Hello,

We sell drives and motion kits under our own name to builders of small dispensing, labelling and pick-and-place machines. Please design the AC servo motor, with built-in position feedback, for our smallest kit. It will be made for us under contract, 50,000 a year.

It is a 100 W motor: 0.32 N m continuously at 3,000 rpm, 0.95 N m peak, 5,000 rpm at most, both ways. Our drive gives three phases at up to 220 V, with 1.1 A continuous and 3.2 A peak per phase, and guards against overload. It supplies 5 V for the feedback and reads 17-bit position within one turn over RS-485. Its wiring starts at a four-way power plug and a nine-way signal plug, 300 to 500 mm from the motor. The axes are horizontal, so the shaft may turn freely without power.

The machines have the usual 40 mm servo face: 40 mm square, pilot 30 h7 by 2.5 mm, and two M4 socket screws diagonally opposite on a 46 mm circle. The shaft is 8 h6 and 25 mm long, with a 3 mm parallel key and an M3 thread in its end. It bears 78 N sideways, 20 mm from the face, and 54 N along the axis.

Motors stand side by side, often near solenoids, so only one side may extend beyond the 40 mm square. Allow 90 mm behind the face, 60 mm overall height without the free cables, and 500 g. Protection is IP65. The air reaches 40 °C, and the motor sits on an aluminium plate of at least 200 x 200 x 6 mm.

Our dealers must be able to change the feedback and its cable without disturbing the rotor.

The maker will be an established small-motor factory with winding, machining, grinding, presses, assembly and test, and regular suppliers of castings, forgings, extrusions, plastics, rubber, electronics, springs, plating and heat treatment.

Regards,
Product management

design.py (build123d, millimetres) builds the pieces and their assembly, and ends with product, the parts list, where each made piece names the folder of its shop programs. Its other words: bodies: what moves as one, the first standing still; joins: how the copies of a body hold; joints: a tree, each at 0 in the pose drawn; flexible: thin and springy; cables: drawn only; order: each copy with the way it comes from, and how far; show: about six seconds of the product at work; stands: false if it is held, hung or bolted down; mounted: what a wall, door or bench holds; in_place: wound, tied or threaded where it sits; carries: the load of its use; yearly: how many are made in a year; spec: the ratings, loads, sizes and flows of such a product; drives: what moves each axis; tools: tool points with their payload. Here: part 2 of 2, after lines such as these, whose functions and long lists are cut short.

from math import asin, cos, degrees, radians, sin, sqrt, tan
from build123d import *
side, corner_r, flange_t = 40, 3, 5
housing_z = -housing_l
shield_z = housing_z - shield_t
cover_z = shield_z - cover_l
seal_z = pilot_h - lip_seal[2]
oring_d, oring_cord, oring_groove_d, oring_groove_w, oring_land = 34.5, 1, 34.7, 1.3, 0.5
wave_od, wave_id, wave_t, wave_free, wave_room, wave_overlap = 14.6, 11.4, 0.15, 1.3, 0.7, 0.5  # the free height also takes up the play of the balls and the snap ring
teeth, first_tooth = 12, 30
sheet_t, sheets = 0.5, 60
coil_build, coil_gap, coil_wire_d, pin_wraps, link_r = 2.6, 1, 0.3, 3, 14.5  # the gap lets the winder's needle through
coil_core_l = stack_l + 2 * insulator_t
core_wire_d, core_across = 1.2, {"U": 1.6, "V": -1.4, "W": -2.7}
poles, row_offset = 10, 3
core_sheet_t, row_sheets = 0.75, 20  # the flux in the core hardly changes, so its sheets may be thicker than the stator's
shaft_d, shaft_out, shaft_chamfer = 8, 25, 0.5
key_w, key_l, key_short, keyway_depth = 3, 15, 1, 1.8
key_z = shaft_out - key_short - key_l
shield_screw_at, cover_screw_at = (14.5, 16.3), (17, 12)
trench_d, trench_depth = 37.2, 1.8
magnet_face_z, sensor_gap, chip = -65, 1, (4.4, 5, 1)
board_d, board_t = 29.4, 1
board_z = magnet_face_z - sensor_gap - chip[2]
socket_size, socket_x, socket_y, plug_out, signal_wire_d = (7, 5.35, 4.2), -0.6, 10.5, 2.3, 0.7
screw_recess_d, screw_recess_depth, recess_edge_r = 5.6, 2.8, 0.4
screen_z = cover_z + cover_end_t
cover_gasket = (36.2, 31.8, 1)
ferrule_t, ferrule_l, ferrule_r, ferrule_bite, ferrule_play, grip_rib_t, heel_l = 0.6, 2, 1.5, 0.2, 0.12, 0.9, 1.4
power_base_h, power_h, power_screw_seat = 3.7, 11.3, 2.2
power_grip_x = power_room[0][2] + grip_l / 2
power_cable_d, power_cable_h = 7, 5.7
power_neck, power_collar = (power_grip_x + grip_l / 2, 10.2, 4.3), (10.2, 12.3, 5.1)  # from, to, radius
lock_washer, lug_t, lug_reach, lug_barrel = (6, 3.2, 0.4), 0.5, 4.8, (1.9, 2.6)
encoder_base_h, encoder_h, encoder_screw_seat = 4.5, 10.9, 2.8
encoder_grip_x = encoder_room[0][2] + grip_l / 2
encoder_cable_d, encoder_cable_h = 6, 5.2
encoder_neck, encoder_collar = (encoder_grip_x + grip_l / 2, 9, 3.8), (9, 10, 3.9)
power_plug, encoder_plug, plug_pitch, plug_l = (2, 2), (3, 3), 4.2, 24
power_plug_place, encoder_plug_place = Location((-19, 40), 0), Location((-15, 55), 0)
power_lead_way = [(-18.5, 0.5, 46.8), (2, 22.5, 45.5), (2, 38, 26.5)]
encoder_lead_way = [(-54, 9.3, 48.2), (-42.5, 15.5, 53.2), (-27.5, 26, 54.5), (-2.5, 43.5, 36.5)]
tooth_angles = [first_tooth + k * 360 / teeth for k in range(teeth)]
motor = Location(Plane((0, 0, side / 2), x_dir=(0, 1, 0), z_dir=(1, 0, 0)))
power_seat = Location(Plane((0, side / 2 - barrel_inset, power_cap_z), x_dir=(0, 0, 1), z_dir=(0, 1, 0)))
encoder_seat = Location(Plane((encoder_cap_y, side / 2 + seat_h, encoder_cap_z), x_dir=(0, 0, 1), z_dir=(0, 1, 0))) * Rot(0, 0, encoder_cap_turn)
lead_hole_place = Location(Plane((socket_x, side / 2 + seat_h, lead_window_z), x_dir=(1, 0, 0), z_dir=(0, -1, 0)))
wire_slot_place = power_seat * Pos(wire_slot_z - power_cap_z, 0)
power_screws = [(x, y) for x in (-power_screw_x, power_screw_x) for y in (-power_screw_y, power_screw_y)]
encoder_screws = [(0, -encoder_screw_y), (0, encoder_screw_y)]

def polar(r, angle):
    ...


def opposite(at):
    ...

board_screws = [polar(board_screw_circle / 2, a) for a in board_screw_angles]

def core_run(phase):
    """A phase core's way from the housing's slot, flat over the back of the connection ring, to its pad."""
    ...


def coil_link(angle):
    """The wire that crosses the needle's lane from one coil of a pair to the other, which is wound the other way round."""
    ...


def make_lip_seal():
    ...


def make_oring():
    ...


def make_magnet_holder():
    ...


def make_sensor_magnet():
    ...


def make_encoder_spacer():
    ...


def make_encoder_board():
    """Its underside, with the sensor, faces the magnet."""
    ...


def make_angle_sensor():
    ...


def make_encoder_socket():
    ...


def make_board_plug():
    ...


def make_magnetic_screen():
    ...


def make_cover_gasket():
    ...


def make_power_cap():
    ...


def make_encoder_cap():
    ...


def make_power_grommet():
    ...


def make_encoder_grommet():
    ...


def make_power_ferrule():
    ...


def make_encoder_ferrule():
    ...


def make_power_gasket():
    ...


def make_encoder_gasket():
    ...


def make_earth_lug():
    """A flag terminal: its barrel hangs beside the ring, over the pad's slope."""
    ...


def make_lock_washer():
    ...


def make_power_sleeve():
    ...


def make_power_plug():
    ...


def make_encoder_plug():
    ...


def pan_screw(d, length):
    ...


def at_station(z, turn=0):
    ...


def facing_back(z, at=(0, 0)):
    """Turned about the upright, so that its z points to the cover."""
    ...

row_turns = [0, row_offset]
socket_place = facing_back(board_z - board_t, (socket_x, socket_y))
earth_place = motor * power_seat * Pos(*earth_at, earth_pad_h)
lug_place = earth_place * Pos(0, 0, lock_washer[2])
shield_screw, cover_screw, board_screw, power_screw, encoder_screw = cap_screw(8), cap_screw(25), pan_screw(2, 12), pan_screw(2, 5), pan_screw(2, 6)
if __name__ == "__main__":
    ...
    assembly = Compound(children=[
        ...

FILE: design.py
        at_station(seal_z) * make_lip_seal(),  # Lip seal-1
        at_station(housing_z + oring_land + oring_groove_w / 2) * make_oring(),  # O-ring-1
        *[facing_back(shield_z, at) * shield_screw for at in opposite(shield_screw_at)],  # Shield screw
        lug_place * make_earth_lug(),  # Earth lug-1
        earth_place * make_lock_washer(),  # Lock washer-1
        lug_place * Pos(0, 0, lug_t) * pan_screw(3, 5),  # Earth screw-1
        at_station(magnet_face_z) * make_magnet_holder(),  # Magnet holder-1
        at_station(magnet_face_z) * make_sensor_magnet(),  # Sensor magnet-1
        motor * make_encoder_spacer(),  # Encoder spacer-1
        facing_back(board_z) * make_encoder_board(),  # Encoder board-1
        at_station(board_z) * make_angle_sensor(),  # Angle sensor-1
        socket_place * make_encoder_socket(),  # Encoder socket-1
        socket_place * make_board_plug(),  # Board plug-1
        *[facing_back(board_z - board_t, at) * board_screw for at in board_screws],  # Board screw
        at_station(screen_z) * make_magnetic_screen(),  # Magnetic screen-1
        at_station(shield_z + trench_depth - cover_gasket[2]) * make_cover_gasket(),  # Cover gasket-1
        *[facing_back(cover_z + screw_recess_depth, at) * cover_screw for at in opposite(cover_screw_at)],  # Cover screw
        motor * wire_slot_place * make_power_sleeve(),  # Power sleeve-1
        motor * power_seat * make_power_gasket(),  # Power gasket-1
        motor * power_seat * make_power_grommet(),  # Power grommet-1
        motor * power_seat * Pos(power_grip_x, 0, power_cable_h) * make_power_ferrule(),  # Power ferrule-1
        motor * power_seat * make_power_cap(),  # Power cap-1
        *[motor * power_seat * Pos(*at, power_screw_seat) * power_screw for at in power_screws],  # Power cap screw
        motor * encoder_seat * make_encoder_gasket(),  # Encoder gasket-1
        motor * encoder_seat * make_encoder_grommet(),  # Encoder grommet-1
        motor * encoder_seat * Pos(encoder_grip_x, 0, encoder_cable_h) * make_encoder_ferrule(),  # Encoder ferrule-1
        motor * encoder_seat * make_encoder_cap(),  # Encoder cap-1
        *[motor * encoder_seat * Pos(*at, encoder_screw_seat) * encoder_screw for at in encoder_screws],  # Encoder cap screw
        power_plug_place * make_power_plug(),  # Power plug-1
        encoder_plug_place * make_encoder_plug(),  # Encoder plug-1
    ])


def copies(name, count):
    return [f"{name}-{k + 1}" for k in range(count)]


def spot(place, at, way):
    """A point of a cable on the fixed body, given in a place's own axes."""
    start = (place * Pos(*at)).position
    return ["stator", list(start), list(((place * Pos(*at) * Pos(*way)).position - start).normalized())]


world, on_power, on_encoder = Location(), motor * power_seat, motor * encoder_seat
stator_sheets, rotor_sheets = copies("Stator lamination", sheets), copies("Rotor lamination", 2 * row_sheets)
rotor_packs = [rotor_sheets[:row_sheets], rotor_sheets[row_sheets:]]
liners, coils, pins, magnets = copies("Slot liner", teeth), copies("Coil", teeth), copies("Coil pin", teeth), copies("Rotor magnet", 2 * poles)
power_jacket_end, encoder_jacket_end = power_grip_x - ferrule_l / 2, encoder_grip_x - ferrule_l / 2
core_bend = 3 * core_wire_d


def power_core(finish, phase, in_jacket):
    """From the jacket's end, over the earth screw, down through the gasket and the housing's slot, and through the potting to its pad."""
    across, run, bend_x, bend_z = core_across[phase], core_run(phase), -4.2, 7.1
    return {"d": core_wire_d, "finish": finish, "through": [
        spot(on_power, (power_jacket_end, *in_jacket), (-1, 0, 0)),
        spot(on_power, (bend_x, across, bend_z), (-1, 0, 0)),
        spot(on_power, (bend_x - core_bend, across, bend_z - core_bend), (-0.1, 0, -1)),
        *[spot(motor, run @ k, run % k) for k in (0, 0.5, 1)]]}


def earth_core(finish):
    """It loops back to its lug, inside the cap's rear boss, and so is the last core to come taut."""
    barrel_x, barrel_z, r = -lug_barrel[1] / 2, lug_t - lug_barrel[0] / 2, 3.3
    return {"d": core_wire_d, "finish": finish, "through": [
        spot(on_power, (power_jacket_end, 1.5, 7.2), (-1, 0, 0)),
        spot(lug_place, (barrel_x, lug_reach, barrel_z + 2 * r), (-1, 0, 0)),
        spot(lug_place, (barrel_x - r, lug_reach - 0.6, barrel_z + r), (0, 0, -1)),
        spot(lug_place, (barrel_x, lug_reach, barrel_z), (1, 0, 0))]}


def encoder_core(finish, way):
    """From the jacket's end, down through the cover's window and the screen's notch, into the board plug."""
    across = way - 2
    return {"d": signal_wire_d, "finish": finish, "through": [
        spot(on_encoder, (encoder_jacket_end, 0.8 * across, encoder_cable_h), (-1, 0, 0)),
        spot(motor * lead_hole_place, (across, 0, -1), (0, 0, 1)),
        spot(socket_place, (-across, socket_size[1] / 2 + plug_out, socket_size[2] / 2), (0, -1, 0))]}


def pair_wire(angle):
    link = coil_link(angle)
    return {"d": coil_wire_d, "finish": "copper", "through": [spot(motor, link @ k, link % k) for k in (0, 1)]}


def lead(d, cap_place, ends, height, way, plug_place, ways):
    """Straight from the jacket's end through the grommet, then in arcs of three diameters' radius or more to its plug."""
    through = [spot(cap_place, (x, 0, height), (1, 0, 0)) for x in ends]
    for point in [*way, (plug_place * Pos(0, 0, (ways[1] * plug_pitch + 1.4) / 2)).position]:
        arc = Edge.make_tangent_arc(*through[-1][1:], point)
        through += [spot(world, arc @ k, arc % k) for k in (0.5, 1)]
    return {"d": d, "finish": "black rubber", "through": through}


BACK, FRONT, TOP = [-1, 0, 0], [1, 0, 0], [0, 0, 1]


def put(names, way, travel):
    return {"put": names if isinstance(names, list) else [names], "from": way, "travel": travel}


def outward(angle):
    return [0, *polar(1, angle)]


product = {
    "name": "AC servo motor, 40 mm frame, 100 W",
    "yearly": 50000,
    "pieces": {
        "Housing": {"folder": "housing", "material": "aluminium A380", "finish": "black paint"},
        "End shield": {"folder": "end_shield", "material": "aluminium A380", "finish": "black paint"},
        "Encoder cover": {"folder": "encoder_cover", "material": "aluminium A380", "finish": "black paint"},
        "Warning label": {"folder": "warning_label", "material": "PET", "finish": "#d8b835 plastic"},
        "Heat label": {"folder": "heat_label", "material": "PET", "finish": "grey plastic"},
        # A phosphate coat insulates each of the stator's laminations from the next
        "Stator lamination": {"folder": "stator_lamination", "material": "electrical steel M400-50A", "finish": "steel"},
        "Slot liner": {"bought": "creased slot insulation, polyester laminate 0.15, class F, 33 long", "material": "PET", "finish": "white plastic", "flexible": True},
        "End insulator": {"folder": "end_insulator", "material": "PBT-GF30 V0", "finish": "#e6dcc0 plastic"},
        # Only the wire is bought: the coils are wound on the teeth, and each is drawn as one solid
        "Coil": {"bought": "enamelled copper winding wire 0.25 mm grade 2, class F, 74 turns, 220 V motor coil", "material": "copper", "finish": "copper", "grams": 2.6},
        "Coil pin": {"bought": "tinned terminal pin 0.6 x 4.7", "material": "phosphor bronze", "finish": "tin"},
        "Connection ring": {"folder": "connection_ring", "material": "FR4", "finish": "green plastic"},
        # Only the resin is bought; its mass takes in what soaks into the coils
        "Potting": {"bought": "two-part epoxy potting resin for motor windings, mineral filled, class F, 1 W/m K", "finish": "#7a3b22 plastic", "grams": 19},
        "Key pin": {"bought": "slotted spring pin ISO 8752 1.5 x 4", "material": "spring steel", "finish": "blackened steel"},
        "Shaft": {"folder": "shaft", "material": "alloy steel 42CrMo4", "finish": "polished steel"},
        "Key": {"bought": "parallel key DIN 6885 3 x 3, one round end, cut to 15", "material": "steel C45", "finish": "steel"},
        "Balance ring": {"folder": "balance_ring", "material": "brass C260", "finish": "brass"},
        "Rotor lamination": {"folder": "rotor_lamination", "material": "steel DC01", "finish": "steel"},
        "Rotor magnet": {"bought": "NdFeB N45SH arc magnet for a motor rotor, 15 long, nickel plated", "finish": "nickel", "grams": 1.3},
        "Magnet wrap": {"bought": "glass-fibre banding tape with epoxy, 0.1 thick", "finish": "#d9cf9a plastic", "grams": 0.4},
        # Both bearings are sealed and greased, with C3 clearance; their balls and seals are drawn with the outer ring
        "Front bearing inner ring": {"bought": "BEARING 698"},
        "Front bearing outer ring": {"bought": "BEARING 698"},
        "Rear bearing inner ring": {"bought": "BEARING 696"},
        "Rear bearing outer ring": {"bought": "BEARING 696"},
        "Bore circlip": {"bought": "snap ring SB 19, a circlip for a bore of 19", "material": "spring steel", "finish": "blackened steel", "flexible": True},
        "Shaft circlip": {"bought": "circlip DIN 471 for a shaft of 8", "material": "spring steel", "finish": "blackened steel", "flexible": True},
        "Wave washer": {"bought": f"bearing preload wave washer {wave_id} x {wave_od} x {wave_t}, free height {wave_free}, 13 N at {wave_room}", "material": "spring steel", "finish": "blackened steel", "flexible": True},
        # The lip runs hotter than nitrile rubber bears
        "Lip seal": {"bought": "rotary shaft lip seal TC 8 x 22 x 4, FKM", "material": "rubber FKM", "finish": "black rubber"},
        "O-ring": {"bought": "ORING 34.5x1", "material": "rubber NBR"},
        # All screws but the earth screw come with a patch of removable thread-locking compound
        "Shield screw": {"bought": "ISO4762 M2.5x8", "finish": "blackened steel"},
        "Earth lug": {"bought": "crimp flag ring terminal M3, 0.5 mm2", "material": "copper", "finish": "tin"},
        "Lock washer": {"bought": "serrated lock washer DIN 6798 A 3.2", "material": "spring steel", "finish": "zinc steel"},
        "Earth screw": {"bought": "ISO7045 M3x5"},
        "Magnet holder": {"folder": "magnet_holder", "material": "brass C360", "finish": "brass"},
        # The sensor magnet is magnetised across its diameter, in a grade for 150 C
        "Sensor magnet": {"bought": "MAGNET 6x2.5"},
        "Encoder spacer": {"folder": "encoder_spacer", "material": "PBT-GF30", "finish": "dark grey plastic"},
        # The encoder runs near 100 C at rated load: its plug and socket are rated to 105 C, its other parts to 125 C
        "Encoder board": {"folder": "encoder_board", "material": "FR4", "finish": "green plastic"},
        "Angle sensor": {"bought": "MT6835 magnetic angle sensor chip, TSSOP-16, 5 V, read to 17 bits", "finish": "black plastic", "grams": 0.06},
        "Encoder socket": {"bought": "Molex Pico-Clasp socket 202396-0507, 5 ways, 105 C", "material": "PA6", "finish": "white plastic", "grams": 0.15},
        "Board plug": {"bought": "Molex Pico-Clasp plug 501330-0500, 5 ways, 105 C", "material": "PA6", "finish": "white plastic", "grams": 0.1},
        "Board screw": {"bought": "ISO7045 M2x12", "finish": "stainless steel"},
        "Magnetic screen": {"folder": "magnetic_screen", "material": "steel DC01", "finish": "zinc steel"},
        "Cover gasket": {"folder": "cover_gasket", "material": "rubber NBR", "finish": "black rubber"},
        "Cover screw": {"bought": "ISO4762 M2.5x25", "finish": "blackened steel"},
        "Power sleeve": {"bought": "silicone glass sleeving 6, a bush against chafing", "material": "silicone", "finish": "white rubber"},
        "Power gasket": {"folder": "power_gasket", "material": "rubber NBR", "finish": "black rubber"},
        "Power grommet": {"folder": "power_grommet", "material": "rubber NBR", "finish": "black rubber"},
        "Power ferrule": {"bought": "crimp ferrule for a 7 mm cable, 2 long, crimped to a hexagon of 8.2, a strain relief", "material": "copper", "finish": "tin"},
        "Power cap": {"folder": "power_cap", "material": "PA6-GF30 V0", "finish": "black plastic"},
        "Power cap screw": {"bought": "ISO7045 M2x5", "finish": "blackened steel"},
        "Encoder gasket": {"folder": "encoder_gasket", "material": "rubber NBR", "finish": "black rubber"},
        "Encoder grommet": {"folder": "encoder_grommet", "material": "rubber NBR", "finish": "black rubber"},
        "Encoder ferrule": {"bought": "crimp ferrule for a 6 mm cable, 2 long, crimped to a hexagon of 7.2, a strain relief", "material": "copper", "finish": "tin"},
        "Encoder cap": {"folder": "encoder_cap", "material": "PA6-GF30 V0", "finish": "black plastic"},
        "Encoder cap screw": {"bought": "ISO7045 M2x6", "finish": "blackened steel"},
        # The plugs' crimped contacts and the cores that fan out to them are not drawn
        "Power plug": {"bought": "Mini-Universal Mate-N-Lok plug, 4 ways, 600 V 9 A", "material": "PA6", "finish": "white plastic", "grams": 3},
        "Encoder plug": {"bought": "Mini-Universal Mate-N-Lok plug, 9 ways", "material": "PA6", "finish": "white plastic", "grams": 5},
    },
    "bodies": {
        "stator": ["Housing-1"],
        "rotor": ["Shaft-1", "Key-1", *copies("Balance ring", 2), *rotor_sheets, *magnets, "Magnet wrap-1", "Front bearing inner ring-1", "Rear bearing inner ring-1", "Shaft circlip-1",
                  "Magnet holder-1", "Sensor magnet-1"],
    },
    "joins": [
        # The stator's sheets are bonded with drops of adhesive as they are stacked, and the housing is shrunk over them; the key pin clocks them, and keeps them from turning when it is hot
        *[[a, b, "glue"] for a, b in zip(stator_sheets, stator_sheets[1:])],
        *[[sheet, "Housing-1", "press"] for sheet in stator_sheets],
        ["Key pin-1", "Housing-1", "press"],
        # The pins are bonded in before winding; each coil's wraps are soldered to its pin and checked before the ring goes on
        *[[pin_name, "End insulator-2", "glue"] for pin_name in pins],
        *[[coil_name, "End insulator-2", "tie"] for coil_name in coils],
        *[[coil_name, pin_name, "solder"] for coil_name, pin_name in zip(coils, pins)],
        *[[pin_name, "Connection ring-1", "solder"] for pin_name in pins],
        # The potting bonds the winding to the housing, and cements every lap between live parts and earthed metal
        *[[name, "Potting-1", "glue"] for name in ["Housing-1", *copies("End insulator", 2), *liners]],
        # Each row of the rotor is bonded into a pack like the stator, and pressed onto the knurl in a jig that sets the rows' offset
        *[[a, b, "glue"] for pack in rotor_packs for a, b in zip(pack, pack[1:])],
        *[[name, "Shaft-1", "press"] for name in [*rotor_sheets, *copies("Balance ring", 2), "Front bearing inner ring-1", "Rear bearing inner ring-1"]],
        # Retaining compound for 175 C keeps the key in its open keyway and the holder on the tail
        ["Key-1", "Shaft-1", "glue"], ["Magnet holder-1", "Shaft-1", "glue"],
        *[[name, rotor_packs[k // poles][row_sheets // 2], "glue"] for k, name in enumerate(magnets)],
        ["Magnet wrap-1", magnets[0], "glue"],
        ["Sensor magnet-1", "Magnet holder-1", "glue"],
        ["Front bearing outer ring-1", "Housing-1", "press"], ["Lip seal-1", "Housing-1", "press"],
        ["Bore circlip-1", "Housing-1", "snap"], ["Shaft circlip-1", "Shaft-1", "snap"],
        ["Angle sensor-1", "Encoder board-1", "solder"], ["Encoder socket-1", "Encoder board-1", "solder"],
        # The plug has a friction lock, and is pushed in and pulled out through the cover's window
        ["Board plug-1", "Encoder socket-1", "press"],
        # The screen comes off with the cover, and leaves the board's screws free
        ["Magnetic screen-1", "Encoder cover-1", "glue"],
        # The stack and the potting close the power cap's tapped holes from inside; thread sealant keeps water out of them
        *[[name, "Housing-1", "glue"] for name in copies("Power cap screw", 4)],
        # Silicone sealant holds the sleeve; the labels are self-adhesive
        ["Power sleeve-1", "Housing-1", "glue"],
        ["Warning label-1", "Encoder cover-1", "glue"], ["Heat label-1", "Housing-1", "glue"],
    ],
    "joints": [{"name": "shaft", "type": "hinge", "on": "stator", "moves": "rotor", "at": [0, 0, side / 2], "axis": [1, 0, 0]}],
    # 296 turns a phase give 0.375 N m an ampere with the magnets hot: less the drag, 0.32 N m at 0.92 A and 1.0 N m at 2.85 A; 5000 rpm at most, with 120 V of back voltage
    # The rated torque holds on an aluminium plate 200 x 200 x 6 in air of 40 C: 27 W in the copper and 7 W in iron and friction bring the frame to 98 C at its rear and the winding to 108 C
    "drives": [{"joint": "shaft", "by": ["Coil-1", "Rotor magnet-1"], "rated": 0.32, "peak": 0.95, "speed": 30000, "brake": False}],
    "tools": [{"on": "Shaft-1", "at": [key_z + key_l / 2, 0, side / 2], "payload_kg": 8}],
    # Rails, both from the servo drive in its cabinet, which also holds the overload trip and the stop circuit:
    #   three phases, 220 V, 0.92 A rated and 2.85 A peak: power plug, power lead, U black, V white and W red (0.3 mm2), connection ring, coil pins, coils in star
    #   earth: power plug, yellow-green core, earth lug on a serrated washer, under its own screw, on the housing's bare pad
    #   5 V, 0.1 A: encoder plug, encoder lead, red and black, board plug, encoder board; position returns on blue and yellow (RS-485); grey is the lead's screen
    "cables": [
        lead(power_cable_d, on_power, (power_jacket_end, power_collar[1]), power_cable_h, power_lead_way, power_plug_place, power_plug),
        lead(encoder_cable_d, on_encoder, (encoder_jacket_end, encoder_collar[1]), encoder_cable_h, encoder_lead_way, encoder_plug_place, encoder_plug),
        power_core("black plastic", "U", (0.3, 7.2)),
        power_core("white plastic", "V", (-0.9, 7.2)),
        power_core("red plastic", "W", (-1.9, 6.5)),
        earth_core("#9acd32 plastic"),
        *[encoder_core(finish, way) for way, finish in enumerate(["grey plastic", "red plastic", "black plastic", "blue plastic", "yellow plastic"])],
        *[pair_wire(a) for a in tooth_angles[::2]],
    ],
    "order": [
        {"group": "wound stator", "steps": [
            {"put": [stator_sheets[0]]}, *[put(sheet, FRONT, 5) for sheet in stator_sheets[1:]],
            put(liners, FRONT, coil_core_l + 2), put("End insulator-1", FRONT, 5), put("End insulator-2", BACK, 5), put(pins, BACK, 5),
            {"put": coils, "in_place": "wound"}, put("Connection ring-1", BACK, 5)]},
        *[{"group": f"rotor pack {k + 1}", "steps": [{"put": [pack[0]]}, *[put(sheet, BACK, 5) for sheet in pack[1:]]]} for k, pack in enumerate(rotor_packs)],
        {"group": "magnet rotor", "steps": [
            {"put": ["Shaft-1"]}, *[put(name, BACK, 52) for name in ["Balance ring-1", "@rotor pack 1", "@rotor pack 2", "Balance ring-2"]],
            *[put(name, outward(row_turns[k // poles] + k * 360 / poles), 5) for k, name in enumerate(magnets)],
            {"put": ["Magnet wrap-1"], "in_place": "wound"}, put(["Rear bearing inner ring-1", "Rear bearing outer ring-1"], BACK, 12)]},
        {"group": "shield", "steps": [{"put": ["End shield-1"]}, put("O-ring-1", FRONT, 5), put("Wave washer-1", FRONT, 10)]},
        {"group": "sensor board", "steps": [{"put": ["Encoder board-1"]}, put("Angle sensor-1", FRONT, 3), put("Encoder socket-1", BACK, 3)]},
        {"group": "cover", "steps": [{"put": ["Encoder cover-1"]}, put("Magnetic screen-1", FRONT, 22)]},
        {"put": ["Housing-1"]},
        put("Key pin-1", TOP, 8),
        # The housing is warmed to 150 C, and the stator slides in with its groove over the key pin
        put("@wound stator", BACK, 48),
        put("Power sleeve-1", TOP, 8),
        # The power lead comes with its gasket, grommet and ferrule on it. Its phases are soldered to the ring and potted with the winding, while plugs keep the threads clear
        {"put": ["Potting-1"], "in_place": "poured"},
        put(["Front bearing inner ring-1", "Front bearing outer ring-1"], FRONT, 15),
        put("Bore circlip-1", FRONT, 10),
        put("Power gasket-1", TOP, 5),
        put("Lock washer-1", TOP, 5),
        put("Earth lug-1", TOP, 5),
        put("Earth screw-1", TOP, 10),
        put("Power grommet-1", TOP, 5),
        put("Power ferrule-1", TOP, 10),
        put("Power cap-1", TOP, 14),
        put(copies("Power cap screw", 4), TOP, 16),
        # A tube through the seal's seat backs the front bearing's inner ring while the rotor is pressed in
        put("@magnet rotor", BACK, 84),
        put("Shaft circlip-1", FRONT, 30),
        put("Lip seal-1", FRONT, 30),
        put("@shield", BACK, 15),
        put(copies("Shield screw", 2), BACK, 12),
        put("Magnet holder-1", BACK, 8),
        put("Sensor magnet-1", BACK, 5),
        put("Encoder spacer-1", BACK, 10),
        put("@sensor board", BACK, 5),
        put(copies("Board screw", 3), BACK, 15),
        put("Cover gasket-1", BACK, 20),
        put("@cover", BACK, 22),
        put(copies("Cover screw", 2), BACK, 28),
        put("Encoder gasket-1", TOP, 5),
        # The encoder lead comes finished, with grommet, ferrule and plug; the plug goes in through the cover's window
        put("Board plug-1", TOP, 15),
        put("Encoder grommet-1", TOP, 5),
        put("Encoder ferrule-1", TOP, 10),
        put("Encoder cap-1", TOP, 14),
        put(copies("Encoder cap screw", 2), TOP, 16),
        put("Key-1", TOP, 5),
        put("Warning label-1", BACK, 3),
        put("Heat label-1", TOP, 3),
        put(["Power plug-1", "Encoder plug-1"], TOP, 20),
    ],
    "show": [{"move": {"shaft": 90}, "seconds": 0.6}, {"move": {"shaft": 180}, "seconds": 0.6}, {"move": {"shaft": -90}, "seconds": 1},
             {"move": {"shaft": 1080}, "seconds": 2.2, "steady": True}, {"move": {"shaft": 0}, "seconds": 1.8}],
    "stands": False,
    "mounted": ["Housing-1"],
    "carries": [{"on": ["Shaft-1"], "newtons": 78}],
    "spec": {
        "grams": 435,
        "volts": 220, "watts": 100, "ip": 65,
        "mates": [["Housing-1", "PCD 46"], ["Shaft-1", "M3"]],
        "loads": [{"on": "Shaft-1", "newtons": 78, "way": [0, 0, -1], "at": [20, 0, side / 2]}, {"on": "Shaft-1", "newtons": 54, "way": [-1, 0, 0], "at": [shaft_out, 0, side / 2]},
                  {"joint": "shaft", "newton_metres": 0.95}],
    },
}
